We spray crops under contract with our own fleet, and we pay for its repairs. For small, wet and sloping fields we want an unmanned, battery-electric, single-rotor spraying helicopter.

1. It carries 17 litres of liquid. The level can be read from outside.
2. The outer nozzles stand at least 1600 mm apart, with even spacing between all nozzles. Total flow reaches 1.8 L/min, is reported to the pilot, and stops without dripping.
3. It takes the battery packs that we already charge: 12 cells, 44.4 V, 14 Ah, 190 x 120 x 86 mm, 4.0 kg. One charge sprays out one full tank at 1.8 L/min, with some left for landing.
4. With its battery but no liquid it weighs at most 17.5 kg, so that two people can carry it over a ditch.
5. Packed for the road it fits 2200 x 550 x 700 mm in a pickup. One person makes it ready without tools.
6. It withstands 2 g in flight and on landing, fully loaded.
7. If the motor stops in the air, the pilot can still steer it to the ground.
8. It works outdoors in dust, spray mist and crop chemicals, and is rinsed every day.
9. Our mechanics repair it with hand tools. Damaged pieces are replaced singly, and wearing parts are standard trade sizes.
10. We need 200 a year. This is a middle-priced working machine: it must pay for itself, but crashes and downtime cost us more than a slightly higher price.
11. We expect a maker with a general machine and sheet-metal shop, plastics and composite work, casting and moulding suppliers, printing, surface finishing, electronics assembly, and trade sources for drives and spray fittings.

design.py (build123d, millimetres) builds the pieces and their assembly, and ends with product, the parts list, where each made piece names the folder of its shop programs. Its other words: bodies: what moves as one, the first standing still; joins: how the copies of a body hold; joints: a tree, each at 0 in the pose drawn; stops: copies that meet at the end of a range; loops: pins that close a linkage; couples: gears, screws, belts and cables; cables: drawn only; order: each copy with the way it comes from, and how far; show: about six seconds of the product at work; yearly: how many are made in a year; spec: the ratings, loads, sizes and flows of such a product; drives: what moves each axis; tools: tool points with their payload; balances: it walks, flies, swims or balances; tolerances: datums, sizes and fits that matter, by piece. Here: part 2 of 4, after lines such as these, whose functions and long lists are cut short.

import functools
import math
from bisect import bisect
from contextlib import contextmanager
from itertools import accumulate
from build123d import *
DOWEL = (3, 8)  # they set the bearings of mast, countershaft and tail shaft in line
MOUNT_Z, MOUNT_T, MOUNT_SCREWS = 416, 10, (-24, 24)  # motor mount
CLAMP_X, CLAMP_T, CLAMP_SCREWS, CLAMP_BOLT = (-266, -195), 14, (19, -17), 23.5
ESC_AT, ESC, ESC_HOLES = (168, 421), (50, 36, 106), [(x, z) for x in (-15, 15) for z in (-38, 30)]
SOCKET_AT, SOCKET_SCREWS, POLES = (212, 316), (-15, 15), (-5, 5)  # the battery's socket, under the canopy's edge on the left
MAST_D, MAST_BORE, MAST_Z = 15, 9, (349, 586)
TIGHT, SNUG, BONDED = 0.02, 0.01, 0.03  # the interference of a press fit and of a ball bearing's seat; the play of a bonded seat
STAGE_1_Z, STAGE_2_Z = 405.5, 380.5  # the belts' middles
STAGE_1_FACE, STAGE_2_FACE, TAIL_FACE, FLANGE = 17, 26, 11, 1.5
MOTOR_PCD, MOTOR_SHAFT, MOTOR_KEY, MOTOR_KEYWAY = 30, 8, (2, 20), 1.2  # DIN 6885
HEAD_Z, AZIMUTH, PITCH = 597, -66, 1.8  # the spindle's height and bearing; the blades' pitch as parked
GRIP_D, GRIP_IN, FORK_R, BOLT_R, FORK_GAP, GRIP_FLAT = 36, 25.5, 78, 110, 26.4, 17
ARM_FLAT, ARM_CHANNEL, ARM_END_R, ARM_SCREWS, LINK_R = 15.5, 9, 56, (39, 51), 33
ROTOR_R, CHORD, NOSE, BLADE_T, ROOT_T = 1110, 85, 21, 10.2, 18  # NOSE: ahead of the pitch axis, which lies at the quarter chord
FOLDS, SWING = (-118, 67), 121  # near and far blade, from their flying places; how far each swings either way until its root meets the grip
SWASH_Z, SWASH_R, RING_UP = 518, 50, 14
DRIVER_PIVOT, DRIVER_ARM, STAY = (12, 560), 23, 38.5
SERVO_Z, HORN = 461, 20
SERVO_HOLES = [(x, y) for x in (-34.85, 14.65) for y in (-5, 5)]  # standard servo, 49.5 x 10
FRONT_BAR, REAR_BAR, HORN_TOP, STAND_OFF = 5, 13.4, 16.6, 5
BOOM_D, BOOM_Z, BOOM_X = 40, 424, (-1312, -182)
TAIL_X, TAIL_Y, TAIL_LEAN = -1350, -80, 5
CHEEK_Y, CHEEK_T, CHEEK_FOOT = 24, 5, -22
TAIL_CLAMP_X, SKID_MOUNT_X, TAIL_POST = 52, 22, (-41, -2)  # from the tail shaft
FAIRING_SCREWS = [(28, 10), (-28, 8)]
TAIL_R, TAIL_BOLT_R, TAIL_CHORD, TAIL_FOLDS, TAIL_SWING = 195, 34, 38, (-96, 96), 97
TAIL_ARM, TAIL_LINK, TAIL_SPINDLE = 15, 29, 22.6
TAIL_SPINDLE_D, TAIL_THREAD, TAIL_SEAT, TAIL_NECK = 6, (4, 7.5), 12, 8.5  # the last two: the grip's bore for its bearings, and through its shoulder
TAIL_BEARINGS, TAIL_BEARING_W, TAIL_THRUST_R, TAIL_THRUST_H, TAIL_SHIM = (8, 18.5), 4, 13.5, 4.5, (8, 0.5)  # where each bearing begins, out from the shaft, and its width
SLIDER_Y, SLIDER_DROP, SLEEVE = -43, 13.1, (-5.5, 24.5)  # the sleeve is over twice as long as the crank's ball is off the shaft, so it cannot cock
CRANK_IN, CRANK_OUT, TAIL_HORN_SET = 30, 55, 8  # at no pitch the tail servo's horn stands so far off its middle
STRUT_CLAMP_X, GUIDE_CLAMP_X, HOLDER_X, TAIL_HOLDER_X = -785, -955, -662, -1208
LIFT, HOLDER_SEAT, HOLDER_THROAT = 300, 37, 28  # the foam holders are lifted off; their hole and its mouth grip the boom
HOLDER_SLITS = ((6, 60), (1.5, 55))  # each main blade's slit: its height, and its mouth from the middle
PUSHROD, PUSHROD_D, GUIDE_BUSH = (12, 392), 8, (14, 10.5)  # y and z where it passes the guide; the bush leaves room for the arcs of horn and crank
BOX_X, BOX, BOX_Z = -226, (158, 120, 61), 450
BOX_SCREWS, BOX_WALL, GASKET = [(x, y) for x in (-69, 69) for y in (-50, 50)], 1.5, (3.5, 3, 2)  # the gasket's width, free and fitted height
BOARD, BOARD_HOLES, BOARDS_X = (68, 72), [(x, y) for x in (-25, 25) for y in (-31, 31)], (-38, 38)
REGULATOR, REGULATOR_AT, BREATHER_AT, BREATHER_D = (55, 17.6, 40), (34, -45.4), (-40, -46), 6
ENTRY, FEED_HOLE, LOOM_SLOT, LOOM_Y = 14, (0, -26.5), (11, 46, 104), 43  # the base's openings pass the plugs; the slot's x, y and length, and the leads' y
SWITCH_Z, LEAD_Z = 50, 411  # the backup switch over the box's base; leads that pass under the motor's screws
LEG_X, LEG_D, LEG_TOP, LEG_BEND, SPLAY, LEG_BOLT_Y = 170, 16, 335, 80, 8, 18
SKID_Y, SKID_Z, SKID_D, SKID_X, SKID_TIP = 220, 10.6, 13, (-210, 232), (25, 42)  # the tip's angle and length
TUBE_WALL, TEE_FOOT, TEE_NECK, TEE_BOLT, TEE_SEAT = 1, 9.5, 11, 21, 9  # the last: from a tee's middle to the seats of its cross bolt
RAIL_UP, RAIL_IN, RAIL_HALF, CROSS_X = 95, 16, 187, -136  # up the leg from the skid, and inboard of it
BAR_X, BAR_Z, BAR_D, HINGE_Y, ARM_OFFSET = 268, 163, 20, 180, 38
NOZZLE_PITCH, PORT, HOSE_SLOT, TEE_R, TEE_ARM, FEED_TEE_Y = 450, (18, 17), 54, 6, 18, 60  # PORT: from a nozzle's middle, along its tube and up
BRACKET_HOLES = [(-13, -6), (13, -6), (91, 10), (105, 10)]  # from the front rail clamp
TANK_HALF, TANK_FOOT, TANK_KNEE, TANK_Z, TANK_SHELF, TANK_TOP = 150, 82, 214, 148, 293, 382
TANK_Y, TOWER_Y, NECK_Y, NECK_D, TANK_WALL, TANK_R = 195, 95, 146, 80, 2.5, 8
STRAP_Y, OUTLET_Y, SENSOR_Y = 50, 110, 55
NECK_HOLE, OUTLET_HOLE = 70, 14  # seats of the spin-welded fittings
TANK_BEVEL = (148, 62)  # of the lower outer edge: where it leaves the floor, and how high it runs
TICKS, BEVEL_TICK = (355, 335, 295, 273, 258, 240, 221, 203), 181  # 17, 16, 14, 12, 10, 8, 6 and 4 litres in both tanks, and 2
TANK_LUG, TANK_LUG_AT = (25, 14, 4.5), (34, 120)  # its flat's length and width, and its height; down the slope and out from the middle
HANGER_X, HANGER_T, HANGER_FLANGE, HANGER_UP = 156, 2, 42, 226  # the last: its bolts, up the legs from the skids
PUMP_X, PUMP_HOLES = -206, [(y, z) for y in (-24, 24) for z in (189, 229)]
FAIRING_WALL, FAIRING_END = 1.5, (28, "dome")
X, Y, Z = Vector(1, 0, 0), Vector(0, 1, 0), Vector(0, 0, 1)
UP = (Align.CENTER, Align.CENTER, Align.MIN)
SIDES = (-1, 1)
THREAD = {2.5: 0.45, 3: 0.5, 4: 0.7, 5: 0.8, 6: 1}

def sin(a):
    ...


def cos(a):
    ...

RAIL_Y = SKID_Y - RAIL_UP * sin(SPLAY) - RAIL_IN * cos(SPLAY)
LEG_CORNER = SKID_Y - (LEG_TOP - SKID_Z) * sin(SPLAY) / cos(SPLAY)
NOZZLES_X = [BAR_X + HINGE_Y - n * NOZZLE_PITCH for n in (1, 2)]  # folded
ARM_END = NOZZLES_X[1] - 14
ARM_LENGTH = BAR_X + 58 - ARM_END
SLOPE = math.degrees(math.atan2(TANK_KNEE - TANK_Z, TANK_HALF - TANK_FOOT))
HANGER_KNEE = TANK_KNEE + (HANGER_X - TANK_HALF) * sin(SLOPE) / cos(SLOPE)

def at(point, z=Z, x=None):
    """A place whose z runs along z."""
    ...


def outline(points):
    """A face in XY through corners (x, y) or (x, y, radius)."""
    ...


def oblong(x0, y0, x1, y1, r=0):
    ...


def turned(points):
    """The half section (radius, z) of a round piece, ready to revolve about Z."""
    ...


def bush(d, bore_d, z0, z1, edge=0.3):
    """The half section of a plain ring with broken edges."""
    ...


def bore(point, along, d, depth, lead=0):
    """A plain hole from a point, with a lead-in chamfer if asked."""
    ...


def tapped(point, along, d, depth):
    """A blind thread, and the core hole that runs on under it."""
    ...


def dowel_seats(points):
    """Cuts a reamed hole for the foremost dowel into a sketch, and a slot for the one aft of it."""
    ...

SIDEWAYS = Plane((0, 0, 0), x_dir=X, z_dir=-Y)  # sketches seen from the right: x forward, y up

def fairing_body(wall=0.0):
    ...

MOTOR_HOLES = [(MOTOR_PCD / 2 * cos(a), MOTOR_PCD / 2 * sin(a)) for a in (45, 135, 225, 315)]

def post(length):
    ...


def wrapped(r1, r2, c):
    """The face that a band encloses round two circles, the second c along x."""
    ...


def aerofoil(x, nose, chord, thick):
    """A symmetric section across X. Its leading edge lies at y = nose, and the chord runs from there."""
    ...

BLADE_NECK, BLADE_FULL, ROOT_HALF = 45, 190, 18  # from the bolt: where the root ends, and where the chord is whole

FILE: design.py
def main_blade():
    """Its origin is the bolt, and the leading edge is toward -y. Its symmetric section puts next to no moment on the servos."""
    length, half = ROTOR_R - BOLT_R, ROOT_T / 2
    with BuildPart() as blade:
        loft([aerofoil(BLADE_NECK - 5, 0.5 - ROOT_HALF, 2 * ROOT_HALF - 1, ROOT_T - 1), aerofoil(BLADE_FULL, -NOSE, CHORD, BLADE_T), aerofoil(length - 30, -NOSE, CHORD, BLADE_T),
              aerofoil(length, -NOSE, CHORD - 14, BLADE_T - 2)], ruled=True)
        with BuildPart() as root:
            extrude(outline([(-21, -6, 4), (-9, -ROOT_HALF, 8), (BLADE_NECK, -ROOT_HALF, 40), (BLADE_NECK + 60, -10), (BLADE_NECK + 60, 10), (BLADE_NECK, ROOT_HALF, 40), (-9, ROOT_HALF, 8), (-21, 6, 4)]), half, both=True)
            extrude(Plane.XZ * outline([(-30, -half), (BLADE_NECK - 10, -half), (BLADE_NECK + 61, -3), (BLADE_NECK + 61, 3), (BLADE_NECK - 10, half), (-30, half)]), 2 * ROOT_HALF, both=True, mode=Mode.INTERSECT)
        bore((0, 0, -half), Z, 12, ROOT_T)
    return blade.part


def make_blade_bush():
    with BuildPart() as piece:
        flange, spigot = (FORK_GAP - ROOT_T) / 2, ROOT_T / 2 - 0.2
        revolve(turned([(3.025, -spigot), (5.6, -spigot), (5.95, 0.4 - spigot), (5.95, 0), (13, 0), (13, 1.5), (10, flange), (3.025, flange)]))
    return piece.part


def make_swash_outer_ring():
    with BuildPart() as ring:
        reach = SWASH_R - STAND_OFF
        with BuildSketch(Plane.XY.offset(-5)):
            add(outline([(r * cos(a) - w * sin(a), r * sin(a) + w * cos(a), f) for a in (60, 180, 300)
                         for r, w, f in ((27, -7, 8), (reach, -4.2, 1), (reach, 4.2, 1), (27, 7, 8), (15, 26, 20))]))
        extrude(amount=9)
        bore((0, 0, 4), -Z, 42 + BONDED, 7.5, 0.4)  # 6806
        bore((0, 0, 4), -Z, 39, 9)
        for a in (60, 180, 300):
            tapped((reach * cos(a), reach * sin(a), 0), (-cos(a), -sin(a), 0), 3, 7.5)
    return ring.part


def make_swash_inner_ring():
    reach, seat = LINK_R - STAND_OFF, (30 - BONDED) / 2  # 6806
    with BuildPart() as ring:
        revolve(turned([(11, -8), (seat - 0.4, -8), (seat, -7.6), (seat, 3.5), (16.8, 3.5), (16.8, RING_UP - 4.5), (11, RING_UP - 4.5)]))
        with BuildSketch(Plane.XY.offset(RING_UP - 4.5)):
            add(outline([(r * cos(a) - w * sin(a), r * sin(a) + w * cos(a), f) for a in (0, 90, 180, 270) for r, w, f in ((19, -5, 3.2), (reach, -4.2, 1), (reach, 4.2, 1), (19, 5, 3.2), (14.5, 14.5, 12))]))
        extrude(amount=9)
        bore((0, 0, RING_UP + 4.5), -Z, 26 - 2 * TIGHT, RING_UP + 10.5, 0.4)  # GE15
        for a in (0, 90, 270):
            tapped((reach * cos(a), reach * sin(a), RING_UP), (-cos(a), -sin(a), 0), 3, 7.5)
    return ring.part


def make_swash_stay():
    """The rear servo's link. It turns on a wide pin, so it also keeps the outer ring from going round with the mast."""
    with BuildPart() as stay:
        with BuildSketch():
            add(outline([(-4.5, -4.7, 4), (STAY, -3.2, 0.5), (STAY, 3.2, 0.5), (-4.5, 4.7, 4)]))
            Circle(4.05 / 2, mode=Mode.SUBTRACT)
        extrude(amount=STAND_OFF - 0.1, both=True)
        tapped((STAY, 0, 0), -X, 3, 10)
    return stay.part


def lever(length, width, thick):
    """A plain link that turns on two 4 mm shoulder screws."""
    with BuildPart() as link:
        with BuildSketch():
            with Locations((length / 2, 0)):
                SlotOverall(length + width, width)
            with Locations((0, 0), (length, 0)):
                Circle(4.05 / 2, mode=Mode.SUBTRACT)
        extrude(amount=thick)
    return link.part


def make_driver_arm():
    return lever(DRIVER_ARM, 8, 2.8)


def make_driver_knuckle():
    with BuildPart() as knuckle:
        revolve(bush(8, 0, -4, 12, 0.4))
        tapped((0, 0, 12), -Z, 3, 7.5)
        bore((-4, 0, 0), X, 3, 8)
    return knuckle.part


# ---------------------------------------------------------------- tail: the case's pieces have their origin on the tail shaft
CHEEK_SCREWS = [(TAIL_CLAMP_X, 14), (TAIL_CLAMP_X, -14), (SKID_MOUNT_X - 4, CHEEK_FOOT + 4), (SKID_MOUNT_X + 4, CHEEK_FOOT + 4), TAIL_POST]
CHEEK_DOWELS = [(TAIL_CLAMP_X + 5.5, 14), (TAIL_CLAMP_X - 5.5, -14)]
CRANK_SCREWS = [(-CRANK_IN + dx, CHEEK_FOOT + 7) for dx in (-4.5, 4.5)]


def make_tail_clamp():
    """Its z runs along the boom and its y is up."""
    with BuildPart() as clamp:
        extrude(outline([(-CHEEK_Y, 23.5, 6), (CHEEK_Y, 23.5, 6), (CHEEK_Y, -22, 3), (7, -24, 3.2), (7, -33, 2), (-7, -33, 2), (-7, -24, 3.2), (-CHEEK_Y, -22, 3)]), 10, both=True)
        bore((0, 0, 10), -Z, BOOM_D, 20, 0.5)
        extrude(oblong(-0.75, -40, 0.75, -10), 11, both=True, mode=Mode.SUBTRACT)
        bore((-7, -28.5, 0), X, 3.4, 7)
        bore((0, -28.5, 0), X, 3, 7)
        for y in (14, -14):
            for s in SIDES:
                tapped((s * CHEEK_Y, y, 0), -s * X, 3, 5.6)
        for z, y in CHEEK_DOWELS:
            for s in SIDES:
                bore((s * CHEEK_Y, y, z - TAIL_CLAMP_X), -s * X, DOWEL[0], 5)
    return clamp.part


def make_tail_cheek():
    with BuildPart() as cheek:
        with BuildSketch():
            add(outline([(62, CHEEK_FOOT, 5), (62, 20, 6), (-18, 17, 12), (-47, 4, 6), (-47, CHEEK_FOOT, 8)]))
            with Locations(*CHEEK_SCREWS, *CRANK_SCREWS):
                Circle(3.4 / 2, mode=Mode.SUBTRACT)
            with Locations(*FAIRING_SCREWS):
                Circle(3 / 2, mode=Mode.SUBTRACT)
            dowel_seats(CHEEK_DOWELS)
            add(oblong(14, -11, 45, 3, 5), mode=Mode.SUBTRACT)
        extrude(amount=CHEEK_T)
        for z, along in ((0, Z), (CHEEK_T, -Z)):
            bore((0, 0, z), along, 15 - SNUG, CHEEK_T, 0.3)  # F696
    return cheek.part


def make_tail_post():
    return post(2 * CHEEK_Y)


def make_skid_mount():
    with BuildPart() as mount:
        extrude(oblong(-8, -CHEEK_Y, 8, CHEEK_Y, 1), 8)
        extrude(oblong(-7.5, -6.25, 7.5, 6.25, 6), -22)  # narrow, so that the pushrod passes it at full pitch
        bore((0, 0, -22), Z, 10.1, 26, 0.4)
        bore((-10, 0, 4 - TAIL_SKID_BOLT), X, 3.4, 20)
        for x in (-4, 4):
            for s in SIDES:
                tapped((x, s * CHEEK_Y, 4), -s * Y, 3, 6.2)
    return mount.part


TAIL_SKID = (62, 31, 100, 160)  # the upright run, the bend's angle and radius, the slanting run
TAIL_SKID_BOLT = 9  # under the tube's upper end, where it bends least


def bent_tube(path, d):
    with BuildPart() as tube:
        with BuildSketch(Plane(path @ 0, z_dir=path % 0)):
            Circle(d / 2)
            Circle(d / 2 - TUBE_WALL, mode=Mode.SUBTRACT)
        sweep(path=path)
    return tube.part


def one_bend(heading, toward, first, angle, radius, last):
    """A centre line from the origin: straight, one bend, straight."""
    a = heading * first
    arc = [a + heading * radius * sin(t) + toward * radius * (1 - cos(t)) for t in (0, angle / 2, angle)]
    return Wire([Edge.make_line((0, 0, 0), a), Edge.make_three_point_arc(*arc), Edge.make_line(arc[2], arc[2] + (heading * cos(angle) + toward * sin(angle)) * last)])


def make_tail_skid():
    with BuildPart() as skid:
        add(bent_tube(one_bend(-Z, -X, *TAIL_SKID), 10))
        bore((-10, 0, -TAIL_SKID_BOLT), X, 3.4, 20)
    return skid.part


def make_tail_shaft():
    """Its z points to the right, out to the rotor."""
    shoulder, end = CHEEK_Y - 1.2, -TAIL_Y + 7
    with BuildPart() as shaft:
        revolve(turned([(0, -28), (2.6, -28), (3, -27.6), (3, -shoulder), (4, -shoulder), (4, shoulder), (3, shoulder), (3, end - 0.4), (2.6, end), (0, end)]))
        with Locations((4.5, 0, TAIL_FACE / 2 + 4.5)):
            Box(2, 8, 6, mode=Mode.SUBTRACT)
        with Locations((0, 3.5, -TAIL_Y)):
            Box(8, 2, 6, mode=Mode.SUBTRACT)
    return shaft.part


def make_tail_hub():
    """Its x runs along the two spindles and its z along the shaft."""
    r, root = TAIL_SPINDLE_D / 2, TAIL_BEARINGS[0]
    half = [(0, 7), (5.5, 7), (7, r + 0.7), (root, r + 0.7), (root, r), (TAIL_SPINDLE - 0.3, r), (TAIL_SPINDLE, r - 0.3), (TAIL_SPINDLE, 0)]
    with BuildPart() as hub:
        revolve(outline(half[1:] + [(-x, r) for x, r in half[:0:-1]]), Axis.X)
        bore((0, 0, -7), Z, 6, 14)
        with Locations((0, 0, -7)):  # lead-in
            Cone(4, 3, 1, align=UP, mode=Mode.SUBTRACT)
        bore((0, 0, 0), Y, 4, 7)
        for s in SIDES:
            tapped((s * TAIL_SPINDLE, 0, 0), -s * X, *TAIL_THREAD)
    return hub.part


def make_tail_grip():
    """Its origin lies on the shaft's axis, x runs outward, and the leading edge is toward +y.
    Two radial bearings take the blade's moment; the thrust bearing lies between them."""
    tip = TAIL_BOLT_R + 5.5
    with BuildPart() as grip:
        with BuildSketch(Plane.YZ.offset(8)):
            Circle(8)
        extrude(amount=tip - 8)
        with BuildSketch(Plane.YZ.offset(8)):
            add(outline([(4, -6.9), (10, -3.5, 8), (TAIL_ARM + 3.5, -3.5, 3.4), (TAIL_ARM + 3.5, 3.5, 3.4), (10, 3.5, 8), (4, 6.9)]))
        extrude(amount=5)
        bore((TAIL_BEARINGS[0], 0, 0), X, TAIL_SEAT - SNUG, TAIL_BEARING_W, 0.3)  # MR126, against the shoulder
        bore((TAIL_BEARINGS[0], 0, 0), X, TAIL_NECK, TAIL_THRUST_R)
        bore((TAIL_THRUST_R, 0, 0), X, TAIL_SEAT + BONDED, tip)  # F6-12M, which slips in, and the outer MR126, which is bonded
        extrude(Plane.XZ * oblong(25, -5.1, tip + 5, 5.1), 9, both=True, mode=Mode.SUBTRACT)
        for s in SIDES:
            with Locations((tip, 0, s * 8.4)):
                Box(20, 16, 2, mode=Mode.SUBTRACT)
        bore((TAIL_BOLT_R, 0, -8), Z, 3, 16)
        bore((8, TAIL_ARM, 0), X, 3, 5)
    return grip.part


def tail_blade():
    """Its origin is the bolt; the leading edge is toward +y."""
    length = TAIL_R - TAIL_BOLT_R
    with BuildPart() as blade:
        loft([aerofoil(x, 8, -chord, thick) for x, chord, thick in ((0.5, 14, 6), (12, 17, 6), (34, TAIL_CHORD, 4.6), (length - 8, TAIL_CHORD - 2, 4.2), (length, TAIL_CHORD - 10, 3.4))], ruled=True)
        revolve(turned([(0, -5.1), (6, -5.1), (8.2, -3.2), (8.2, 3.2), (6, 5.1), (0, 5.1)]))
        bore((0, 0, -6), Z, 3.05, 12)
    return blade.part


def make_slider_sleeve():
    """Its origin is the middle of its bearing."""
    with BuildPart() as sleeve:
        revolve(turned([(3.025, SLEEVE[0]), (4.7, SLEEVE[0]), (4.7, -2), (4, -2), (4, 11.5), (3.8, 11.7), (3.8, SLEEVE[1]), (3.025, SLEEVE[1])]))
    return sleeve.part


def make_pitch_yoke():
    """Its origin is its middle, and x runs along its two pins."""
    with BuildPart() as yoke:
        extrude(oblong(-5, -TAIL_ARM - 3.5, 5, TAIL_ARM + 3.5, 2), 3.5, both=True)
        with Locations((0, 0, -6)):
            Cylinder(4.8, 2.5, align=UP)
        bore((0, 0, -6), Z, 8 - 2 * TIGHT, 9.5, 0.3)
        for s in SIDES:
            bore((-5, s * TAIL_ARM, 0), X, 3, 10)
    return yoke.part


def make_tail_link():
    return lever(TAIL_LINK, 7.4, 2.8)


def make_slider_ring():
    """Its y is up. The crank's ball works in the socket under the bearing."""
    foot = -SLIDER_DROP - 2.5
    with BuildPart() as ring:
        with BuildSketch(Plane.XY.offset(-4)):
            Circle(9)
            add(oblong(-4.5, foot, 4.5, 0, 1))
        extrude(amount=8)
        bore((0, 0, 4), -Z, 14 + BONDED, 6, 0.3)  # MR148
        bore((0, 0, 4), -Z, 12, 8)
        bore((0, foot, 0), Y, 5.05, 6)
    return ring.part


def make_crank_bracket():
    """Its origin lies in its underside, on the crank's pivot."""
    face = -CHEEK_Y - CHEEK_T - SLIDER_Y
    with BuildPart() as bracket:
        extrude(outline([(-8, face, 0.5), (8, face, 0.5), (8, 5, 3), (4, -4.5, 3.5), (-4, -4.5, 3.5), (-8, 5, 3)]), 11)
        bore((0, 0, 0), Z, 3, 11)
        for x, z in CRANK_SCREWS:
            tapped((x + CRANK_IN, face, z - CHEEK_FOOT), -Y, 3, 6.2)
    return bracket.part


def make_bell_crank():
    with BuildPart() as crank:
        with BuildSketch():
            add(outline([(-5.5, -5.5, 5), (CRANK_IN + 4.6, -4.6, 4.2), (CRANK_IN + 4.6, 4.6, 4.2), (5.2, 5.2, 4), (4, CRANK_OUT + 4, 3.6), (-4, CRANK_OUT + 4, 3.6)]))
            for x, y, d in ((0, 0, 4.05), (CRANK_IN, 0, 3), (0, CRANK_OUT, 3)):
                with Locations((x, y)):
                    Circle(d / 2, mode=Mode.SUBTRACT)
        extrude(amount=5.8)
    return crank.part


def fairing(right):
    face = CHEEK_Y + CHEEK_T
    with BuildPart() as shell:
        add(fairing_body())
        add(fairing_body(FAIRING_WALL), mode=Mode.SUBTRACT)
        for x, z in FAIRING_SCREWS:
            add(Solid.make_cylinder(4.6, 20, Plane((x, -face, z), z_dir=-Y)) & fairing_body(FAIRING_WALL / 2))
            bore((x, -face, z), -Y, 3.4, 20)
            bore((x, -face - 3, z), -Y, 6.4, 20)
        bore((SKID_MOUNT_X, 0, -30), -Z, 12, 50)
        if right:  # the slider and its crank stand out
            extrude(SIDEWAYS.offset(20) * outline([(-42, -33, 4), (12, -33, 8), (23, -8, 12), (19.5, 22, 14), (-20, 22, 14), (-22, -7, 3), (-42, -7, 4)]), 30, mode=Mode.SUBTRACT)
        else:
            extrude(Plane.YZ.offset(45) * oblong(-PUSHROD[0] - 6, PUSHROD[1] - BOOM_Z - 6.5, 6, PUSHROD[1] - BOOM_Z + 4.5, 5), 65, mode=Mode.SUBTRACT)
            mirror(about=Plane.XZ, mode=Mode.REPLACE)
    return shell.part


def make_fairing_right():
    return fairing(True)


def make_fairing_left():
    return fairing(False)


def make_strut_clamp():
    """Its z runs along the boom and its y is up; it carries the satellite receiver."""
    with BuildPart() as clamp:
        extrude(outline([(-7, 28, 1), (7, 28, 1), (8, 22.5, 3.2), (23, 13, 16), (23, -20, 2), (7, -23, 3.2), (7, -33, 2), (-7, -33, 2), (-7, -23, 3.2), (-23, -20, 2), (-23, 13, 16), (-8, 22.5, 3.2)]), 5, both=True)
        bore((0, 0, 5), -Z, BOOM_D, 10, 0.5)
        extrude(oblong(-0.75, -40, 0.75, -10), 6, both=True, mode=Mode.SUBTRACT)
        bore((-7, -29, 0), X, 3.4, 7)
        bore((0, -29, 0), X, 3, 7)
        bore((0, 28, 0), -Y, 4, 10)
        for s in SIDES:
            tapped((s * 23, -15.5, 0), -s * X, 3, 6.6)
    return clamp.part


def make_guide_clamp():
    """Its z runs along the boom and its y is up; it guides the pushrod and carries the aerial."""
    y, z = PUSHROD[0], PUSHROD[1] - BOOM_Z
    with BuildPart() as clamp:
        extrude(outline([(-31, 6, 1), (-23, 6, 3.2), (-14, 23, 16), (23, 23, 22), (23, z - 8, 9), (7, z - 16, 10), (7, -86, 6), (-7, -86, 6), (-3, -26, 4), (-20, -17, 14), (-23, -6, 3.2), (-31, -6, 1)]), 4, both=True)
        bore((0, 0, 4), -Z, BOOM_D, 8, 0.5)
        extrude(oblong(-40, -0.75, -10, 0.75), 5, both=True, mode=Mode.SUBTRACT)
        bore((-27, 6, 0), -Y, 3.4, 6)
        bore((-27, 0, 0), -Y, 3, 6)
        bore((y, z, 4), -Z, GUIDE_BUSH[0], 8)
        bore((0, -78, 4), -Z, 6, 8)
    return clamp.part


def make_pushrod_bush():
    (outer, inner), edge = [d / 2 for d in GUIDE_BUSH], 0.5
    with BuildPart() as piece:
        revolve(turned([(inner, -4), (outer - edge, -4), (outer + TIGHT, edge - 4), (outer + TIGHT, 4), (outer + 1, 4), (outer + 1, 5.5), (inner, 5.5)]))
    return piece.part


def make_strut_end():
    with BuildPart() as plug:
        revolve(turned([(0, -16), (2.6, -16), (2.95, -15.6), (2.95, 0), (4, 0), (4, 2), (2.8, 4.5), (1.5, 4.5), (1.5, 14.6), (1.1, 15), (0, 15)]))
    return plug.part


def blade_place(k):
    return grip_place(k) * Pos(BOLT_R, 0, 0) * Rot(0, 0, FOLDS[k])


def grip_place(k):
    return Rot(0, 0, AZIMUTH + 180 * k) * Pos(0, 0, HEAD_Z) * Rot(-PITCH, 0, 0)


def boom_seat(foot):
    """Cuts a foam holder's hole for the boom, the narrow mouth under it, and the way out past the pushrod."""
    half = [(HOLDER_THROAT / 2, 0), (HOLDER_THROAT / 2, -17), (18, -23), (18, foot - 1)]
    Circle(HOLDER_SEAT / 2, mode=Mode.SUBTRACT)
    add(outline(half + [(-x, y) for x, y in half[::-1]]), mode=Mode.SUBTRACT)


def make_blade_holder():
    """Its z runs along the boom and its y is up. It is pushed down over the boom; one slit grips the near blade's nose, the other the far blade's thin trailing edge."""
    with BuildPart() as holder:
        with BuildSketch(Plane.XY.offset(-10)):
            add(outline([(-30, -24, 8), (30, -24, 8), (62, 212, 8), (-62, 212, 8)]))
            boom_seat(-24)
            for k, s in enumerate(SIDES):
                ends = [(blade_place(k) * Pos(x, 0, 0)).position for x in (0, 1)]
                z = (blade_place(k) * Pos((HOLDER_X - ends[0].X) / (ends[1].X - ends[0].X), 0, 0)).position.Z - BOOM_Z
                (gap, mouth), flare = HOLDER_SLITS[k], 5
                slit = [(20, gap / 2), (mouth - flare, gap / 2), (mouth + flare, gap / 2 + flare)]
                add(outline([(s * y, z + side * h) for side in SIDES for y, h in slit[::side]]), mode=Mode.SUBTRACT)
        extrude(amount=20)
    return holder.part


def make_tail_blade_holder():
    with BuildPart() as holder:
        with BuildSketch(Plane.XY.offset(-12.5)):
            add(outline([(-96, -44, 4), (TAIL_Y - 3, -44, 1), (TAIL_Y - 1.2, -38), (TAIL_Y - 1.2, 40, 1), (TAIL_Y + 1.2, 40, 1), (TAIL_Y + 1.2, -38), (TAIL_Y + 3, -44, 1), (52, -44, 4), (52, 42, 4), (-96, 49, 4)]))
            boom_seat(-44)
        extrude(amount=25)
    return holder.part


# ---------------------------------------------------------------- electronics box
BASE_SCREWS = [(x - BOX_X, 16.5 * s) for x in CLAMP_X for s in SIDES]


def box_plan(inset, r):
    return oblong(inset - BOX[0] / 2, inset - BOX[1] / 2, BOX[0] / 2 - inset, BOX[1] / 2 - inset, r)


def make_box_base():
    with BuildPart() as base:
        with BuildSketch():
            add(box_plan(BOX_WALL + 0.5, 4))
            with Locations(*BOX_SCREWS, *BASE_SCREWS, *[(bx + x, y) for bx in BOARDS_X for x, y in BOARD_HOLES]):
                Circle(3.4 / 2, mode=Mode.SUBTRACT)
            with Locations(BREATHER_AT):
                Circle(BREATHER_D / 2, mode=Mode.SUBTRACT)
            with Locations(FEED_HOLE):
                Circle(ENTRY / 2, mode=Mode.SUBTRACT)
            with Locations(LOOM_SLOT[:2]):
                SlotOverall(LOOM_SLOT[2], ENTRY, mode=Mode.SUBTRACT)
        extrude(amount=2)
    return base.part


def make_box_gasket():
    with BuildPart() as gasket:
        with BuildSketch():
            add(box_plan(BOX_WALL + 0.5, 4))
            add(box_plan(BOX_WALL + 0.5 + GASKET[0], 3), mode=Mode.SUBTRACT)
        extrude(amount=GASKET[1])
    return gasket.part


def make_box_cover():
    """Its origin lies on the base. Four feet set how far its ledge squeezes the gasket, and its skirt hangs over the base's edge."""
    skirt, ledge = 1.5, GASKET[2]
    with BuildPart() as cover:
        extrude(Plane.XY.offset(-skirt) * box_plan(0, 6), BOX[2] + skirt)
        fillet(cover.edges().group_by(Axis.Z)[-1], 3)
        extrude(Plane.XY.offset(ledge) * box_plan(BOX_WALL, 4.5), -ledge - skirt, mode=Mode.SUBTRACT)
        extrude(Plane.XY.offset(ledge) * box_plan(BOX_WALL + 0.5 + GASKET[0], 3), 2.5, mode=Mode.SUBTRACT)
        extrude(Plane.XY.offset(ledge + 2.5) * box_plan(BOX_WALL, 4.5), BOX[2] - 1.8 - ledge - 2.5, mode=Mode.SUBTRACT)
        for x, y in BOX_SCREWS:
            extrude(Plane.XY.offset(ledge) * oblong(x - math.copysign(4.5, x), y - math.copysign(4.5, y), x + math.copysign(9, x), y + math.copysign(9, y), 4.4), 10 - ledge, dir=Z)
            with Locations((x, y, 0)):
                Cylinder(4, ledge, align=UP)
            bore((x, y, 0), Z, 4, 7)  # heat-set insert
        bore((BOARDS_X[0], BOX[1] / 2, SWITCH_Z - 2), -Y, 12.4, 2)  # backup switch
    return cover.part


def board():
    with BuildPart() as pcb:
        with BuildSketch():
            RectangleRounded(*BOARD, 3)
            with Locations(*BOARD_HOLES):
                Circle(3.2 / 2, mode=Mode.SUBTRACT)
        extrude(amount=1.6)
    return pcb.part


def make_power_board():
    return board()


def make_flight_board():
    return board()


# ---------------------------------------------------------------- landing gear
LEG_RUNS = (LEG_CORNER - 0.5 - LEG_BEND * sin(45 - SPLAY / 2) / cos(45 - SPLAY / 2), 90 - SPLAY, LEG_BEND,
            (LEG_TOP - SKID_Z) / cos(SPLAY) - TEE_NECK - LEG_BEND * sin(45 - SPLAY / 2) / cos(45 - SPLAY / 2))
LEG_HOLES = [Vector(0, LEG_BOLT_Y - 0.5, 0), *[Vector(0, SKID_Y - 0.5 - up * sin(SPLAY), SKID_Z - LEG_TOP + up * cos(SPLAY)) for up in (HANGER_UP, RAIL_UP, TEE_BOLT)]]
SKID_RUNS = (SKID_X[1] - SKID_X[0] - 12, SKID_TIP[0], 55, SKID_TIP[1] - 12)


def make_leg():
    with BuildPart() as leg:
        add(bent_tube(one_bend(Y, -Z, *LEG_RUNS), LEG_D))
        for p, d in zip(LEG_HOLES, (4.5, 4.5, 3.4, 3.4)):
            bore(p - X * LEG_D, X, d, 2 * LEG_D)
    return leg.part


def make_skid():
    with BuildPart() as skid:
        add(bent_tube(one_bend(X, Z, *SKID_RUNS), SKID_D))
        for x in (-LEG_X, LEG_X):
            bore((x - SKID_X[0], -SKID_D, 0), Y, 3.4, 2 * SKID_D)
    return skid.part


def make_tee():
    """The skid or rail runs through it along x and is held by a cross bolt; its spigot is bolted in a 16 mm tube."""
    r = LEG_D / 2 - TUBE_WALL - 0.05
    with BuildPart() as tee:
        revolve(turned([(0, -TEE_FOOT), (8.5, -TEE_FOOT), (9.5, 1 - TEE_FOOT), (9.5, TEE_NECK - 1), (8.5, TEE_NECK), (r, TEE_NECK), (r, TEE_BOLT + 5.4), (r - 0.6, TEE_BOLT + 6), (0, TEE_BOLT + 6)]))
        bore((-10, 0, 0), X, SKID_D + 0.1, 20)
        bore((-10, 0, TEE_BOLT), X, 3.4, 20)
        across = Vector(0, cos(SPLAY), -sin(SPLAY))  # this lies level in the skids and square in the rails, so that left and right are alike
        bore(across * -12, across, 3.4, 24)
        for s in SIDES:
            bore(across * (s * TEE_SEAT), across * s, 7, 5)
    return tee.part


def make_rail():
    with BuildPart() as rail:
        with BuildSketch(Plane.YZ):
            Circle(SKID_D / 2)
            Circle(SKID_D / 2 - TUBE_WALL, mode=Mode.SUBTRACT)
        extrude(amount=RAIL_HALF, both=True)
        for s in SIDES:
            bore((s * LEG_X, 0, -10), Z, 3.4, 20)
            bore((s * CROSS_X, 0, -10), Z, 3.4, 20)  # for the cross tube's tee; at both ends, so that a rail fits either side
    return rail.part


def make_cross_tube():
    with BuildPart() as tube:
        with BuildSketch(Plane.XZ):
            Circle(LEG_D / 2)
            Circle(LEG_D / 2 - TUBE_WALL, mode=Mode.SUBTRACT)
        extrude(amount=RAIL_Y - TEE_NECK, both=True)
        for s in SIDES:
            bore((-10, s * (RAIL_Y - TEE_BOLT), 0), X, 3.4, 20)
    return tube.part


def make_rail_clamp():
    """The leg runs along z through its origin, and the rail along x on its -y side."""
    with BuildPart() as clamp:
        extrude(outline([(-17, 11, 1), (17, 11, 1), (17, -3, 2), (8, -10, 4), (8, -RAIL_IN - 9.5, 2), (-8, -RAIL_IN - 9.5, 2), (-8, -10, 4), (-17, -3, 2)]), 10, both=True)
        bore((0, 0, 10), -Z, LEG_D + 0.1, 20, 0.4)
        bore((-20, -RAIL_IN, 0), X, SKID_D + 0.1, 40)
        bore((-17, 0, 0), X, 3.4, 34)
        bore((0, -RAIL_IN, -10), Z, 3.4, 20)
        for x, z in BRACKET_HOLES[:2]:
            tapped((x, 11, z), -Y, 3, 7)
    return clamp.part


# ---------------------------------------------------------------- spray system
def leg_place(x, s, up):
    """On a leg's axis, so far above the skid: z up the leg, y outboard."""
    return Pos(x, s * SKID_Y, SKID_Z) * Rot(s * SPLAY, 0, 0) * Pos(0, 0, up) * Rot(0, 0, 90 - 90 * s)


def make_spray_bracket():
    with BuildPart() as bracket:
        with BuildSketch():
            add(outline([(-24, 0, 3), (-24, -28, 6), (40, -22, 300), (128, -2, 6), (128, 17, 4), (84, 17, 4), (74, 8, 10), (30, -1, 100)]))
            for window in ([(-19, -12, 2), (-19, -23, 2), (22, -19, 2), (26, -11, 2)], [(28, -18.3, 1.5), (66, -11, 1.5), (71, 2, 1.5), (33, -5.5, 1.5)], [(73, -9.5, 1.5), (120, 1.4, 1), (120, 4.4, 1), (78, 3.5, 1.5)]):
                add(outline(window), mode=Mode.SUBTRACT)
            with Locations(*BRACKET_HOLES):
                Circle(3.4 / 2, mode=Mode.SUBTRACT)
        extrude(amount=3)
    return bracket.part


LUG_T, STOP_R, STOP_SLOT, LOCK_WASHER = 8, 10.5, (3.4, 91, 184), (28, 2)  # the slot's width, first and last angle
BASE_CLAMP, KNUCKLE_CLAMP = (-37, 17), ((22, 34), -15.5)  # the screws that clamp the spray tubes: y and z in the hinge base; both x, and z, in the knuckle
HINGE_FOOT = [(leg_place(LEG_X, 1, RAIL_UP) * Pos(0, 11, up)).position - Vector(LEG_X, HINGE_Y, BAR_Z) for up in (3, BRACKET_HOLES[2][1], 18)]


def make_hinge_base():
    """Its origin is where the hinge's axis meets the bar's; y is outboard."""
    low, screw, high = HINGE_FOOT
    with BuildPart() as base:
        extrude(Plane.YZ * outline([(-44, 13, 2), (-19, 13, 2), (-19, -LUG_T / 2, 3.2), (15, -LUG_T / 2, 2), (16, -20, 6), (high.Y, high.Z, 1), (low.Y, low.Z, 1), (low.Y - 12, low.Z, 4), (-6, -22, 10), (-20, -13, 6), (-44, -13, 2)]), 12, both=True)
        extrude(Plane.XZ.offset(44) * oblong(-7, 5, 7, 21, 1), 14, dir=Y)
        bore((0, -44, 0), Y, BAR_D, 22, 0.5)
        extrude(Plane.XZ.offset(45) * oblong(-0.75, 0, 0.75, 22), 27, dir=Y, mode=Mode.SUBTRACT)
        bore((-7, *BASE_CLAMP), X, 3.4, 7)
        bore((0, *BASE_CLAMP), X, 3, 7)
        tapped((0, 0, -LUG_T / 2), -Z, 6, 14)
        bore((0, STOP_R, -LUG_T / 2), -Z, 3, 7)
        for x in (-7, 7):
            tapped((x, screw.Y, screw.Z), (0, -cos(SPLAY), -sin(SPLAY)), 3, 7)
    return base.part


def make_knuckle():
    """Its origin is the hinge's axis, as it lies folded on the left; a pin in the arc slot stops it folded, and spread its web butts on the base."""
    with BuildPart() as knuckle:
        with BuildSketch(Plane.YZ.offset(16)) as sleeve:
            with Locations((ARM_OFFSET, 0)):
                Circle(12)
            add(oblong(20, -LUG_T / 2, ARM_OFFSET, LUG_T / 2))
            fillet([v for v in sleeve.vertices() if 22 < v.X < 30], 5.2)
        extrude(amount=46)
        extrude(outline([(-15, -15, 15), (15, -15, 15), (15, 15.5, 3.2), (25, 12, 6), (46, 12, 6), (62, 20), (62, 27.3), (16, 27.3), (16, 24, 3.2), (-15, 24, 20)]), LUG_T / 2, both=True)
        extrude(Plane.YZ.offset(16) * oblong(ARM_OFFSET - 7, -20, ARM_OFFSET + 7, 0, 1), 24, dir=X)
        bore((16, ARM_OFFSET, 0), X, BAR_D, 42, 0.5)
        bore((16, ARM_OFFSET, 0), X, 12, 46)
        extrude(oblong(10, ARM_OFFSET - 0.75, 70, ARM_OFFSET + 0.75), -21, mode=Mode.SUBTRACT)
        for x in KNUCKLE_CLAMP[0]:
            bore((x, ARM_OFFSET + 7, KNUCKLE_CLAMP[1]), -Y, 3.4, 7)
            bore((x, ARM_OFFSET, KNUCKLE_CLAMP[1]), -Y, 3, 7)
        bore((0, 0, -LUG_T / 2), Z, 6.2, LUG_T)
        with BuildSketch():
            SlotArc(Edge.make_circle(STOP_R, start_angle=STOP_SLOT[1], end_angle=STOP_SLOT[2]), STOP_SLOT[0])
        extrude(amount=LUG_T, both=True, mode=Mode.SUBTRACT)
    return knuckle.part


def make_lock_washer():
    """The stop pin keeps it from turning, so a knock on the arm cannot undo the knob, and the knuckle is gripped on both faces."""
    with BuildPart() as washer:
        with BuildSketch():
            Circle(LOCK_WASHER[0] / 2)
            Circle(6.4 / 2, mode=Mode.SUBTRACT)
            with Locations((0, STOP_R)):
                Circle(3.3 / 2, mode=Mode.SUBTRACT)
        extrude(amount=LOCK_WASHER[1])
    return washer.part


@functools.cache
def tank_body(inset=0):
    """The left tank: a foot under the frame and a tower beside it, with a groove for the strap. A lug on each slope drops into a notch of its hanger, and stops the tank sideways."""
    r, d = TANK_R, TANK_R * (1 - cos(SLOPE)) / sin(SLOPE)

    def side(y, half, top, knee, foot, floor):
        return Plane.XZ.offset(-y) * outline([(-half + r, top - r), (half - r, top - r), (half - r, knee + r * (1 - sin(SLOPE)) / cos(SLOPE)), (foot - d, floor + r), (d - foot, floor + r), (r - half, knee + r * (1 - sin(SLOPE)) / cos(SLOPE))])

    full = (TANK_HALF, TANK_TOP, TANK_KNEE, TANK_FOOT, TANK_Z)
    with BuildPart() as core:
        extrude(side(2 + r, *full), TANK_Y - r - 2 - r, dir=Y)
        for s in SIDES:
            extrude(outline([(s * 144, 172), (s * 125, TANK_Y - r + 1), (s * 160, TANK_Y), (s * 160, 172)]), 500, mode=Mode.SUBTRACT)
            extrude(Plane((s * TANK_FOOT, 0, TANK_Z), x_dir=Y, z_dir=(s * cos(SLOPE), 0, sin(SLOPE))) * outline([(166, 0), (TANK_Y, s * 32), (TANK_Y + 20, 0)]), 200, both=True, mode=Mode.SUBTRACT)
        extrude(Plane.YZ * outline([(TANK_BEVEL[0], TANK_Z), (TANK_Y, TANK_Z + TANK_BEVEL[1]), (TANK_Y, TANK_Z)]), 200, both=True, mode=Mode.SUBTRACT)
        step = [(0, TANK_SHELF - r), (STRAP_Y - 28, TANK_SHELF - r), (STRAP_Y - 14, TANK_SHELF - r - 5), (STRAP_Y + 14, TANK_SHELF - r - 5), (STRAP_Y + 28, TANK_SHELF - r), (TOWER_Y + r, TANK_SHELF - r, 2 * r), (TOWER_Y + r, 400), (0, 400)]
        extrude(Plane.YZ * outline(step), 200, both=True, mode=Mode.SUBTRACT)
    with BuildPart() as body:
        add(core.part.solid().offset_3d([], r - inset, kind=Kind.ARC))
        for s in SIDES:
            with BuildPart() as lug:
                with Locations(on_slope(s) * Pos(0, 0, TANK_LUG[2] - r - 3)):
                    Box(*[size + 2 * (r - inset) for size in (*TANK_LUG[:2], 6)])
                fillet(lug.edges(), r - inset)
    return body.part.solid()


def on_slope(s):
    """The middle of the left tank's front or rear lug: x down the slope, z out of the tank."""
    down = Vector(-s * cos(SLOPE), 0, -sin(SLOPE))
    return at(Vector(s * TANK_HALF, TANK_LUG_AT[1], TANK_KNEE) + down * TANK_LUG_AT[0], (s * sin(SLOPE), 0, -cos(SLOPE)), down)


BEVEL_OUT = Vector(0, TANK_BEVEL[1], TANK_BEVEL[0] - TANK_Y).normalized()

BEVEL_TICK_Y = TANK_BEVEL[0] + (TANK_R - (BEVEL_TICK - TANK_Z) * BEVEL_OUT.Z) / BEVEL_OUT.Y


def make_tank():
    with BuildPart() as tank:
        add(tank_body())
        add(tank_body(TANK_WALL), mode=Mode.SUBTRACT)
        bore((0, NECK_Y, TANK_TOP), -Z, NECK_HOLE, 10)
        bore((0, OUTLET_Y, TANK_Z), Z, OUTLET_HOLE, 10)
        with Locations(*[at((-4, TANK_Y, z), Y, X) for z in TICKS], at((-4, BEVEL_TICK_Y, BEVEL_TICK), BEVEL_OUT, X)):  # the litre scale
            Box(24, 2, 0.8, mode=Mode.SUBTRACT)
    return tank.part


HANGER_HALF, HANGER_EAR, HANGER_CORNER, HANGER_NOTCH = 197, 227, 20, (22, 29)  # the ears' foot, the radius of the flange's corners, and the notch's depth and width
HANGER_BOLTS = [leg_place(0, s, HANGER_UP).position for s in SIDES]


def make_tank_hanger():
    """The front one. The tanks' sloping faces lie on its flange, which runs from leg to leg; its ears tie the two legs together, and a bar in each window keeps a strap from sliding outward."""
    foot = (HANGER_X - HANGER_FLANGE * cos(SLOPE), HANGER_KNEE - HANGER_FLANGE * sin(SLOPE))
    out, under = HANGER_T * (1 - sin(SLOPE)) / cos(SLOPE), Vector(sin(SLOPE), 0, -cos(SLOPE))
    with BuildPart() as hanger:
        with BuildSketch(Plane.YZ.offset(HANGER_X)):
            half = [(HANGER_HALF, HANGER_EAR, 0), (HANGER_HALF, HANGER_EAR + 16, 6), (44, LEG_TOP + 11, 10)]
            add(outline(half + [(-y, z, r) for y, z, r in half[::-1]]))
            for s in SIDES:
                add(outline([(s * 16, 236, 5), (s * 16, 318, 5), (s * 52, 318, 5), (s * (STRAP_Y + 12), 311, 5), (s * (STRAP_Y + 12), 236, 1.5)]), mode=Mode.SUBTRACT)
                add(outline([(s * 70, 236, 5), (s * 70, 305, 5), (s * 146, 254, 5), (s * 146, 236, 5)]), mode=Mode.SUBTRACT)
        extrude(amount=HANGER_T)
        extrude(Plane.XZ * outline([(HANGER_X, HANGER_EAR), (HANGER_X, HANGER_KNEE, 3), foot, (foot[0] + HANGER_T * sin(SLOPE), foot[1] - HANGER_T * cos(SLOPE)),
                                    (HANGER_X + HANGER_T, HANGER_KNEE - out, 3 + HANGER_T), (HANGER_X + HANGER_T, HANGER_EAR)]), HANGER_HALF, both=True)
        fillet(hanger.edges().filter_by(Axis((0, 0, 0), under)).group_by(Axis.Z)[0], HANGER_CORNER)
        with Locations(*[at((foot[0], s * TANK_LUG_AT[1], foot[1]), under, Y) for s in SIDES]):
            Box(HANGER_NOTCH[1], 2 * HANGER_NOTCH[0], 3 * HANGER_T, mode=Mode.SUBTRACT)
        for y, z, d in [*[(s * LEG_BOLT_Y, LEG_TOP, 4.5) for s in SIDES], *[(p.Y, p.Z, 4.5) for p in HANGER_BOLTS], *[(*p, 3.4) for p in PUMP_HOLES[1::2]]]:
            bore((HANGER_X, y, z), X, d, HANGER_T)
    return hanger.part


def make_pump_post():
    return post(LEG_X + 12 - HANGER_X - HANGER_T)


METER_Z, METER_HOLES = 288, (-16, 16)


def make_pump_bracket():
    with BuildPart() as bracket:
        with BuildSketch():
            add(outline([(-26, LEG_TOP + 9, 4), (26, LEG_TOP + 9, 4), (32, 240, 20), (32, 176, 4), (-32, 176, 4), (-32, 240, 20)]))
            with Locations(*[(s * LEG_BOLT_Y, LEG_TOP) for s in SIDES]):
                Circle(4.5 / 2, mode=Mode.SUBTRACT)
            with Locations(*PUMP_HOLES, *[(y, METER_Z) for y in METER_HOLES]):
                Circle(3.4 / 2, mode=Mode.SUBTRACT)
            for z0, z1 in ((186, 274), (300, 326)):
                add(oblong(-14, z0, 14, z1, 6), mode=Mode.SUBTRACT)
        extrude(amount=2.5)
    return bracket.part


# ---------------------------------------------------------------- bought parts
SCREW_HEADS = {"ISO4762": {3: (5.5, 3, 2.5), 4: (7, 4, 3), 5: (8.5, 5, 4), 6: (10, 6, 5)}, "ISO7380": {3: (5.7, 1.65, 2), 4: (7.6, 2.2, 2.5), 5: (9.5, 2.75, 3)}}
NUTS = {3: (5.5, 2.4, 4), 4: (7, 3.2, 5), 5: (8, 4.7, 6.2), 6: (10, 5.2, 7)}
WASHERS = {3: (7, 3.2, 0.5), 5: (10, 5.3, 1), 6: (12, 6.4, 1.6)}


def screw(standard, d, length):
    head, height, key = SCREW_HEADS[standard][d]
    crown = [(head / 2, height - 0.3), (head / 2 - 0.3, height)] if standard == "ISO4762" else [(head / 2, 0.25), (head * 0.42, height * 0.55), (head * 0.24, height)]
    with BuildPart() as piece:
        revolve(turned([(0, -length), (d / 2 - 0.35, -length), (d / 2, 0.35 - length), (d / 2, 0), (head / 2, 0), *crown, (0, height)]))
        with BuildSketch(Plane.XY.offset(height)):
            RegularPolygon(key / 2, 6, major_radius=False)
        extrude(amount=-height * 0.55, mode=Mode.SUBTRACT)
    return piece.part


def nut(d):
    flats, hexagon, height = NUTS[d]
    with BuildPart() as piece:
        with BuildSketch():
            RegularPolygon(flats / 2, 6, major_radius=False)
        extrude(amount=hexagon)
        Cylinder(flats * 0.47, height, align=UP)
        bore((0, 0, 0), Z, d, height)
    return piece.part


def round_part(*points):
    with BuildPart() as piece:
        revolve(turned(list(points)))
    return piece.part


def ring(d, bore_d, z0, z1):
    return round_part((bore_d / 2, z0), (d / 2, z0), (d / 2, z1), (bore_d / 2, z1))


def circlip():
    """DIN 471, for the motor's shaft."""
    inner = (MOTOR_SHAFT - 0.4) / 2
    with BuildPart() as clip:
        with BuildSketch():
            with Locations((0, 0.3)):
                Circle(inner + 1.2)
            add(oblong(-3.3, -inner - 2.6, 3.3, -2, 0.5))
            Circle(inner, mode=Mode.SUBTRACT)
            add(oblong(-0.9, -10, 0.9, 0), mode=Mode.SUBTRACT)
            with Locations((-2.1, -5.3), (2.1, -5.3)):
                Circle(0.6, mode=Mode.SUBTRACT)
        extrude(amount=0.8)
    return clip.part


def ball_seat():
    with BuildPart() as piece:
        Cylinder(13, 9)
        Sphere(11.02, mode=Mode.SUBTRACT)
    return piece.part


def swash_ball():
    with BuildPart() as piece:
        Sphere(11)
        Box(30, 30, 12, mode=Mode.INTERSECT)
        Cylinder(MAST_D / 2 + 0.02, 14, mode=Mode.SUBTRACT)
    return piece.part


def link_eye():
    with BuildPart() as eye:
        Cylinder(5, 3.4)
        revolve(outline([(3.8, 0), (3.8, 1.7), (7, 2.75), (17, 2.75), (17, 0)]), Axis.X)
        bore((17, 0, 0), -X, 3, 10)
        Sphere(3.53, mode=Mode.SUBTRACT)
    return eye.part


def link_ball():
    with BuildPart() as ball:
        Sphere(3.5)
        Box(8, 8, 5.6, mode=Mode.INTERSECT)
        with Locations((0, 0, -STAND_OFF)):
            Cylinder(2.2, STAND_OFF + 3, align=UP)
        Cylinder(1.53, 12, mode=Mode.SUBTRACT)
    return ball.part


def ball_stud():
    with BuildPart() as stud:
        Sphere(2.5)
        revolve(turned([(0, 0), (1.3, 0), (1.3, 5), (2.4, 6), (2.4, 9), (1.5, 9), (1.5, 13.5), (0, 13.5)]))
    return stud.part


def shoulder_screw(length):
    return round_part((0, -length - 4.5), (1.5, -length - 4.5), (1.5, -length), (2, -length), (2, 0), (3, 0), (3, 1.8), (0, 1.8))


def parallel_key(width, length):
    with BuildPart() as key:
        with BuildSketch():
            SlotOverall(length, width)
        extrude(amount=width)
    return key.part


def servo_case():
    with BuildPart() as case:
        extrude(Plane.XY.offset(-26.7) * oblong(-30.3, -10, 10.1, 10, 1.6), 36.7)
        extrude(oblong(-37.35, -10, 17.15, 10, 1.6), 2.5)
        Cylinder(6.5, 11.6, align=UP)
        for x, y in SERVO_HOLES:
            bore((x, y, 0), Z, 3.6, 2.5)
        bore((0, 0, 11.6), -Z, 6, 8)
    return case.part


def servo_horn():
    with BuildPart() as horn:
        with Locations((0, 0, 12.1)):
            Cylinder(4.5, HORN_TOP - 12.1, align=UP)
        extrude(Plane.XY.offset(HORN_TOP - 3) * outline([(0, -4.4), (HORN + 3.2, -3.2, 3), (HORN + 3.2, 3.2, 3), (0, 4.4)]), 3)
        bore((0, 0, 12.1), Z, 5.9, 3.3)
        bore((0, 0, 12.1), Z, 3.2, 5)
        bore((HORN, 0, 12.1), Z, 3, 5)
    return horn.part


def motor_stator():
    with BuildPart() as stator:
        revolve(turned([(4.03, 0), (27, 0), (30, 3), (30, 11), (14, 11), (14, 14), (24.5, 14), (24.5, 54), (4.03, 54)]))
        for x, y in MOTOR_HOLES:
            bore((x, y, 0), Z, 4, 8)
    return stator.part


PINION_Z = STAGE_1_Z - MOUNT_Z - MOUNT_T  # from the motor's foot
PINION_END = PINION_Z - STAGE_1_FACE / 2 - FLANGE - 7


def motor_rotor():
    r, groove = MOTOR_SHAFT / 2, [(0, -0.9), (0.2, -0.9), (0.2, 0), (0, 0)]
    with BuildPart() as rotor:
        revolve(turned([(0, -40), (r, -40), *[(r - deep, PINION_END + z) for deep, z in groove], (r, 54.1), (6, 54.1), (6, 57), (25, 57), (25, 12), (31, 12), (31, 61), (28, 64), (0, 64)]))
        with PolarLocations(17, 6):
            with Locations((0, 0, 60)):
                Cylinder(6, 10, mode=Mode.SUBTRACT)  # cooling
        with Locations((r + 0.5, 0, PINION_END + 3.5)):
            Box(2, 8, 5, mode=Mode.SUBTRACT)
        with BuildSketch(Plane.YZ.offset(MOTOR_KEYWAY - r)):
            with Locations((0, PINION_Z)):
                SlotOverall(*MOTOR_KEY[::-1], rotation=90)
        extrude(amount=-3, mode=Mode.SUBTRACT)
    return rotor.part


def brick(length, width, height, r=3):
    with BuildPart() as piece:
        extrude(oblong(-length / 2, -width / 2, length / 2, width / 2, r), height)
    return piece.part


def speed_controller():
    """Its base lies on z = 0 and its length along y."""
    with BuildPart() as esc:
        extrude(oblong(-ESC[0] / 2, -ESC[2] / 2, ESC[0] / 2, ESC[2] / 2, 4), ESC[1])
        with Locations((0, 0, ESC[1])):
            with GridLocations(6, 1, 7, 1):
                Box(3, ESC[2], 14, mode=Mode.SUBTRACT)  # fins
        for x, y in ESC_HOLES:
            bore((x, y, 0), Z, 3, 7)
    return esc.part


def strap(points, width=20, thick=1.2):
    """A closed band round the given corners."""
    with BuildPart() as band:
        with BuildSketch():
            add(outline(points))
            offset(amount=thick)
            add(outline(points), mode=Mode.SUBTRACT)
        extrude(amount=width / 2, both=True)
    return band.part


def tank_strap():
    back = HANGER_X + HANGER_T
    tip = (HANGER_X - HANGER_FLANGE * cos(SLOPE) + HANGER_T * sin(SLOPE), HANGER_KNEE - HANGER_FLANGE * sin(SLOPE) - HANGER_T * cos(SLOPE))
    half = [(TANK_FOOT, TANK_Z, 6), tip, (back, HANGER_KNEE - 1, 3), (back, 237), (TANK_HALF, TANK_SHELF - 5, 6)]
    return strap(half + [(-p[0], *p[1:]) for p in half[::-1]])


def nozzle_body():
    """It clamps a 20 mm tube that runs along x; the anti-drip valve points forward."""
    with BuildPart() as nozzle:
        with BuildSketch(Plane.YZ):
            Circle(13.5)
            add(oblong(-5, 0, 5, 21, 2))
            add(oblong(0, -5, 18.5, 5, 1))
        extrude(amount=11, both=True)
        revolve(turned([(0, -62), (7.5, -62), (7.5, -52), (9, -50), (9, -8), (0, -8)]))
        revolve(Pos(0, 0, -38) * outline([(0, 0), (0, 8), (14, 8), (14, 13), (30, 13), (34, 9), (34, 0)]), Axis((0, 0, -38), X))
        with Locations(at((0, 0, PORT[1]), X)):
            Cylinder(4.6, 2 * PORT[0])
            Cylinder(1.6, 2 * PORT[0], mode=Mode.SUBTRACT)
        for s in SIDES:
            bore((s * PORT[0], 0, PORT[1]), -s * X, 6, 7)  # push-in ports
        bore((0, 0, 11), Z, 3, PORT[1] - 11)
        with BuildSketch(Plane.XZ):  # the passage round the tube
            with Locations((0, 11.8)):
                Rectangle(6, 1.6)
        revolve(axis=Axis.X, revolution_arc=180, mode=Mode.SUBTRACT)
        bore((-12, 0, 0), X, BAR_D, 24)
        extrude(oblong(-12, 0, 12, 20), 0.6, both=True, mode=Mode.SUBTRACT)
        bore((0, 15.5, 0), Z, 3.4, 5)
        bore((0, 15.5, 5), Z, 6, 10)
        bore((0, 15.5, 0), -Z, 3, 5)
        bore((0, 0, -62), Z, 4, 51)
    return nozzle.part


def nozzle_cap():
    with BuildPart() as cap:
        revolve(turned([(0.3, -81), (4, -81), (5, -77), (9, -76), (11, -70), (11, -55), (7.5, -55), (7.5, -62), (1.5, -62), (1.5, -79), (0.3, -80.4)]))
        with Locations((-12, 0, -63), (12, 0, -63)):
            Box(5, 3, 14)
    return cap.part


def tank_cap():
    with BuildPart() as cap:
        revolve(turned([(1, 31), (42, 31), (45, 28), (45, 4), (47, 3), (47, 0), (NECK_D / 2, 0), (NECK_D / 2, 24), (1, 24)]))
        with PolarLocations(45.5, 48):
            with Locations((0, 0, 17)):
                Cylinder(1, 24, mode=Mode.SUBTRACT)
    return cap.part


def outlet_elbow():
    with BuildPart() as elbow:
        revolve(turned([(0, -16), (8, -16), (12.5, -4), (12.5, 11), (10, 11), (10, 0), (4, 0), (4, -12), (0, -12)]))
        with Locations(at((-6, 0, -9), -X)):
            Cylinder(5.5, 22, align=UP)
        bore((-28, 0, -9), X, 8, 10)
        bore((0, 0, -9), -X, 5, 28)
    return elbow.part


def pump():
    """Diaphragm pump, upright: its foot lies on x = 0, the head hangs under the motor and the strainer under the head."""
    x = PUMP_X + LEG_X + 14.5
    with BuildPart() as unit:
        extrude(Plane.YZ * oblong(-30, 183, 30, 235, 4), -3)
        with Locations((x, 0, 210)):
            Cylinder(18.5, 50, align=UP)
        extrude(Plane.XY.offset(172) * oblong(x - 19, -19, -2, 19, 6), 38)
        with Locations((x + 3, 0, 132)):
            Cone(10, 16, 40, align=UP)
        with Locations(at((x, 0, 178), Y)):
            Cylinder(5.5, 66)
            Cylinder(2.5, 66, mode=Mode.SUBTRACT)
        for s in SIDES:
            bore((x, s * 33, 178), -s * Y, 8, 12)
        for y, z in PUMP_HOLES:
            bore((0, y, z), -X, 3.4, 3)
    return unit.part


def flow_meter():
    with BuildPart() as meter:
        extrude(oblong(-21, -5, 21, 5, 4), 2.5)
        Cylinder(11, 20, align=UP)
        with Locations(at((0, 0, 13), X)):
            Cylinder(5.5, 25)
            Cylinder(2, 25, mode=Mode.SUBTRACT)
        for s, d in zip(SIDES, (8, 6)):
            bore((s * 12.5, 0, 13), -s * X, d, 8)
        for x in METER_HOLES:
            bore((x, 0, 0), Z, 3.4, 2.5)
    return meter.part


def cable_tie(r1, r2, c):
    with BuildPart() as tie:
        extrude(wrapped(r1 + 1, r2 + 1, c), 1.8, both=True)
        extrude(wrapped(r1, r2, c), 1.8, both=True, mode=Mode.SUBTRACT)
        extrude(oblong(c + r2 + 0.6, -2.5, c + r2 + 4, 2.5), 2.6, both=True)
    return tie.part


def hose_tee(d):
    """Its run lies along z and its branch along y."""
    with BuildPart() as tee:
        Cylinder(TEE_R, 2 * TEE_ARM)
        with Locations(at((0, 0, 0), Y)):
            Cylinder(TEE_R - 0.3, TEE_ARM, align=UP)
        bore((0, 0, -TEE_ARM), Z, d, 2 * TEE_ARM)
        bore((0, 0, 0), Y, d - 2, TEE_ARM)
        bore((0, TEE_ARM, 0), -Y, d, 10)
    return tee.part


def cable_entry(length, leads):
    """A split rubber seal for a hole or slot in 2 mm sheet that lies on z = 0; it closes round the leads (x, y, d) once their plugs have passed."""
    with BuildPart() as seal:
        for z, height, rim in ((-1.2, 1.2, 2.6), (0, 2, 0), (2, 1.2, 2.6)):
            with BuildSketch(Plane.XY.offset(z)):
                SlotOverall(length + rim, ENTRY + rim) if length > ENTRY else Circle((ENTRY + rim) / 2)
            extrude(amount=height)
        for x, y, d in leads:
            bore((x, y, -1.2), Z, d, 4.4)
    return seal.part


def plug_nose(play):
    """Two cut corners key it."""
    x, y = 12 - play, 7 - play
    return outline([(-x, -y, 1), (x - 4, -y), (x, 4 - y), (x, y - 4), (x - 4, y), (-x, y, 1)])


def battery_socket():
    """Its foot lies on z = 0. Its pins stand inside a shroud, and are dead until the battery's plug covers them; two collars take its leads through the plate."""
    with BuildPart() as socket:
        extrude(oblong(-20, -10, 20, 10, 2), 8)
        extrude(oblong(-14, -9, 14, 9, 2), 24)
        extrude(Plane.XY.offset(8) * plug_nose(0), 16, mode=Mode.SUBTRACT)
        with Locations(*[(x, 0, -4) for x in POLES]):
            Cylinder(3.8, 4, align=UP)
            Cylinder(3, 24, align=UP)
        for x in SOCKET_SCREWS:
            bore((x, 0, 0), Z, 3, 7)
    return socket.part


def battery_plug():
    """The live side: its contacts lie sunk in their holes."""
    with BuildPart() as plug:
        extrude(Plane.XY.offset(24) * oblong(-14, -9, 14, 9, 2), 18)
        extrude(Plane.XY.offset(9) * plug_nose(0.1), 15)
        for x in POLES:
            bore((x, 0, 9), Z, 6, 13)
    return plug.part


def spray_arm():
    """Along z from its tip; the hose runs inside it, and comes up through slots on its +x side."""
    with BuildPart() as tube:
        add(ring(BAR_D, BAR_D - 2, 0, ARM_LENGTH))
        with BuildSketch(Plane.YZ):
            with Locations(*[(0, x - ARM_END) for x in (NOZZLES_X[0] + HOSE_SLOT, NOZZLES_X[0] - HOSE_SLOT, NOZZLES_X[1] + HOSE_SLOT)]):
                SlotOverall(24, 7, rotation=90)
        extrude(amount=BAR_D, mode=Mode.SUBTRACT)
    return tube.part


def tube_plug(d):
    stem, tip = d / 2 - TUBE_WALL - 0.8, d / 2 - TUBE_WALL  # free, its three soft ribs stand 0.5 over the tube's bore; they are drawn as fitted
    ribs = [p for z in (-8, -5.5, -3) for p in ((stem, z), (tip, z + 0.8), (tip, z + 1.4), (stem, z + 1.4))]
    return round_part((0, -8), *ribs, (stem, 0), (d / 2, 0), (d / 2, 1.5), (0, 2))


def fuse_holder():
    with BuildPart() as holder:
        extrude(oblong(-20, -7, 20, 7, 2), 12)
        for x in SOCKET_SCREWS:
            bore((x, 0, 0), Z, 3, 7)
    return holder.part


def cable_clip():
    """Its foot lies on z = 0, and the leads run along x."""
    with BuildPart() as clip:
        with BuildSketch(Plane.YZ):
            add(oblong(-9.5, 0, 9.5, 9, 1))
            add(oblong(-8.3, 2, 8.3, 7.8, 0.5), mode=Mode.SUBTRACT)
        extrude(amount=5, both=True)
    return clip.part


def lock_knob():
    with BuildPart() as knob:
        revolve(turned([(0, -20), (3, -20), (3, 0), (7, 0), (7, 10), (16, 12), (16, 20), (0, 21)]))
        with PolarLocations(17.5, 7):
            with Locations((0, 0, 16)):
                Cylinder(4.5, 14, mode=Mode.SUBTRACT)
    return knob.part


def thread(d, z0, z1, male=False, point=(0, 0), pitch=None):
    return {"male": male, "d": d, "pitch": pitch or THREAD[d], "from": [*point, z0], "to": [*point, z1]}


def cross_thread(d, a, b):
    return {"male": False, "d": d, "pitch": THREAD[d], "from": list(a), "to": list(b)}


PIECES, SHAPES = {}, {}


def made(name, material, finish, **more):
    folder = name.lower().replace(" ", "_")
    PIECES[name], SHAPES[name] = {"folder": folder, "material": material, "finish": finish, **more}, globals()["make_" + folder]


def bought(name, sold_as, shape, finish=None, material=None, grams=None, **more):
    given = {"finish": finish, "material": material, "grams": grams}
    PIECES[name], SHAPES[name] = {"bought": sold_as, **{k: v for k, v in given.items() if v}, **more}, shape


def ball_bearing(name, sold_as, d, outer, width, grams=None, flange=0):
    split = d + (outer - d) * 0.32
    shell = [(outer / 2 + 1, 0), (outer / 2 + 1, flange), (outer / 2, flange)] if flange else [(outer / 2, 0)]
    steel = "bearing steel" if grams else None
    bought(f"{name} inner", sold_as, lambda: ring(split, d, 0, width), "steel", steel, grams and grams * 0.3)
    bought(f"{name} outer", sold_as, lambda: round_part((split / 2 + 0.02, 0), *shell, (outer / 2, width), (split / 2 + 0.02, width)), "steel", steel, grams and grams * 0.7)


def thrust_bearing(name, d, outer, height, grams):
    """The shaft washer lies on z = 0; the other piece is the balls in their cage with the housing washer."""
    sold_as = f"axial ball bearing {d} x {outer} x {height}"
    bought(f"Thrust {name} shaft washer", sold_as, lambda: ring(outer - 0.4, d, 0, height * 0.3), "steel", "bearing steel", grams * 0.38)
    bought(f"Thrust {name} housing washer", sold_as, lambda: ring(outer, d + 0.4, height * 0.3, height), "steel", "bearing steel", grams * 0.62)


ALLOY, STRONG, SHEET, STEEL = "aluminium 6061-T6", "aluminium 7075-T6", "aluminium 5052-H32", "alloy steel 42CrMo4"
STAINLESS = ("steel", "stainless steel A2")
RED, BLACK, CLEAR, BRIGHT = "#a01822 anodised aluminium", "black anodised aluminium", "#c4c6c8 anodised aluminium", "aluminium"
for name in ("Side plate", "Hub", "Grip", "Pitch arm", "Swash outer ring", "Swash inner ring", "Swash stay", "Driver arm", "Tail grip", "Bell crank"):
    made(name, STRONG, RED)
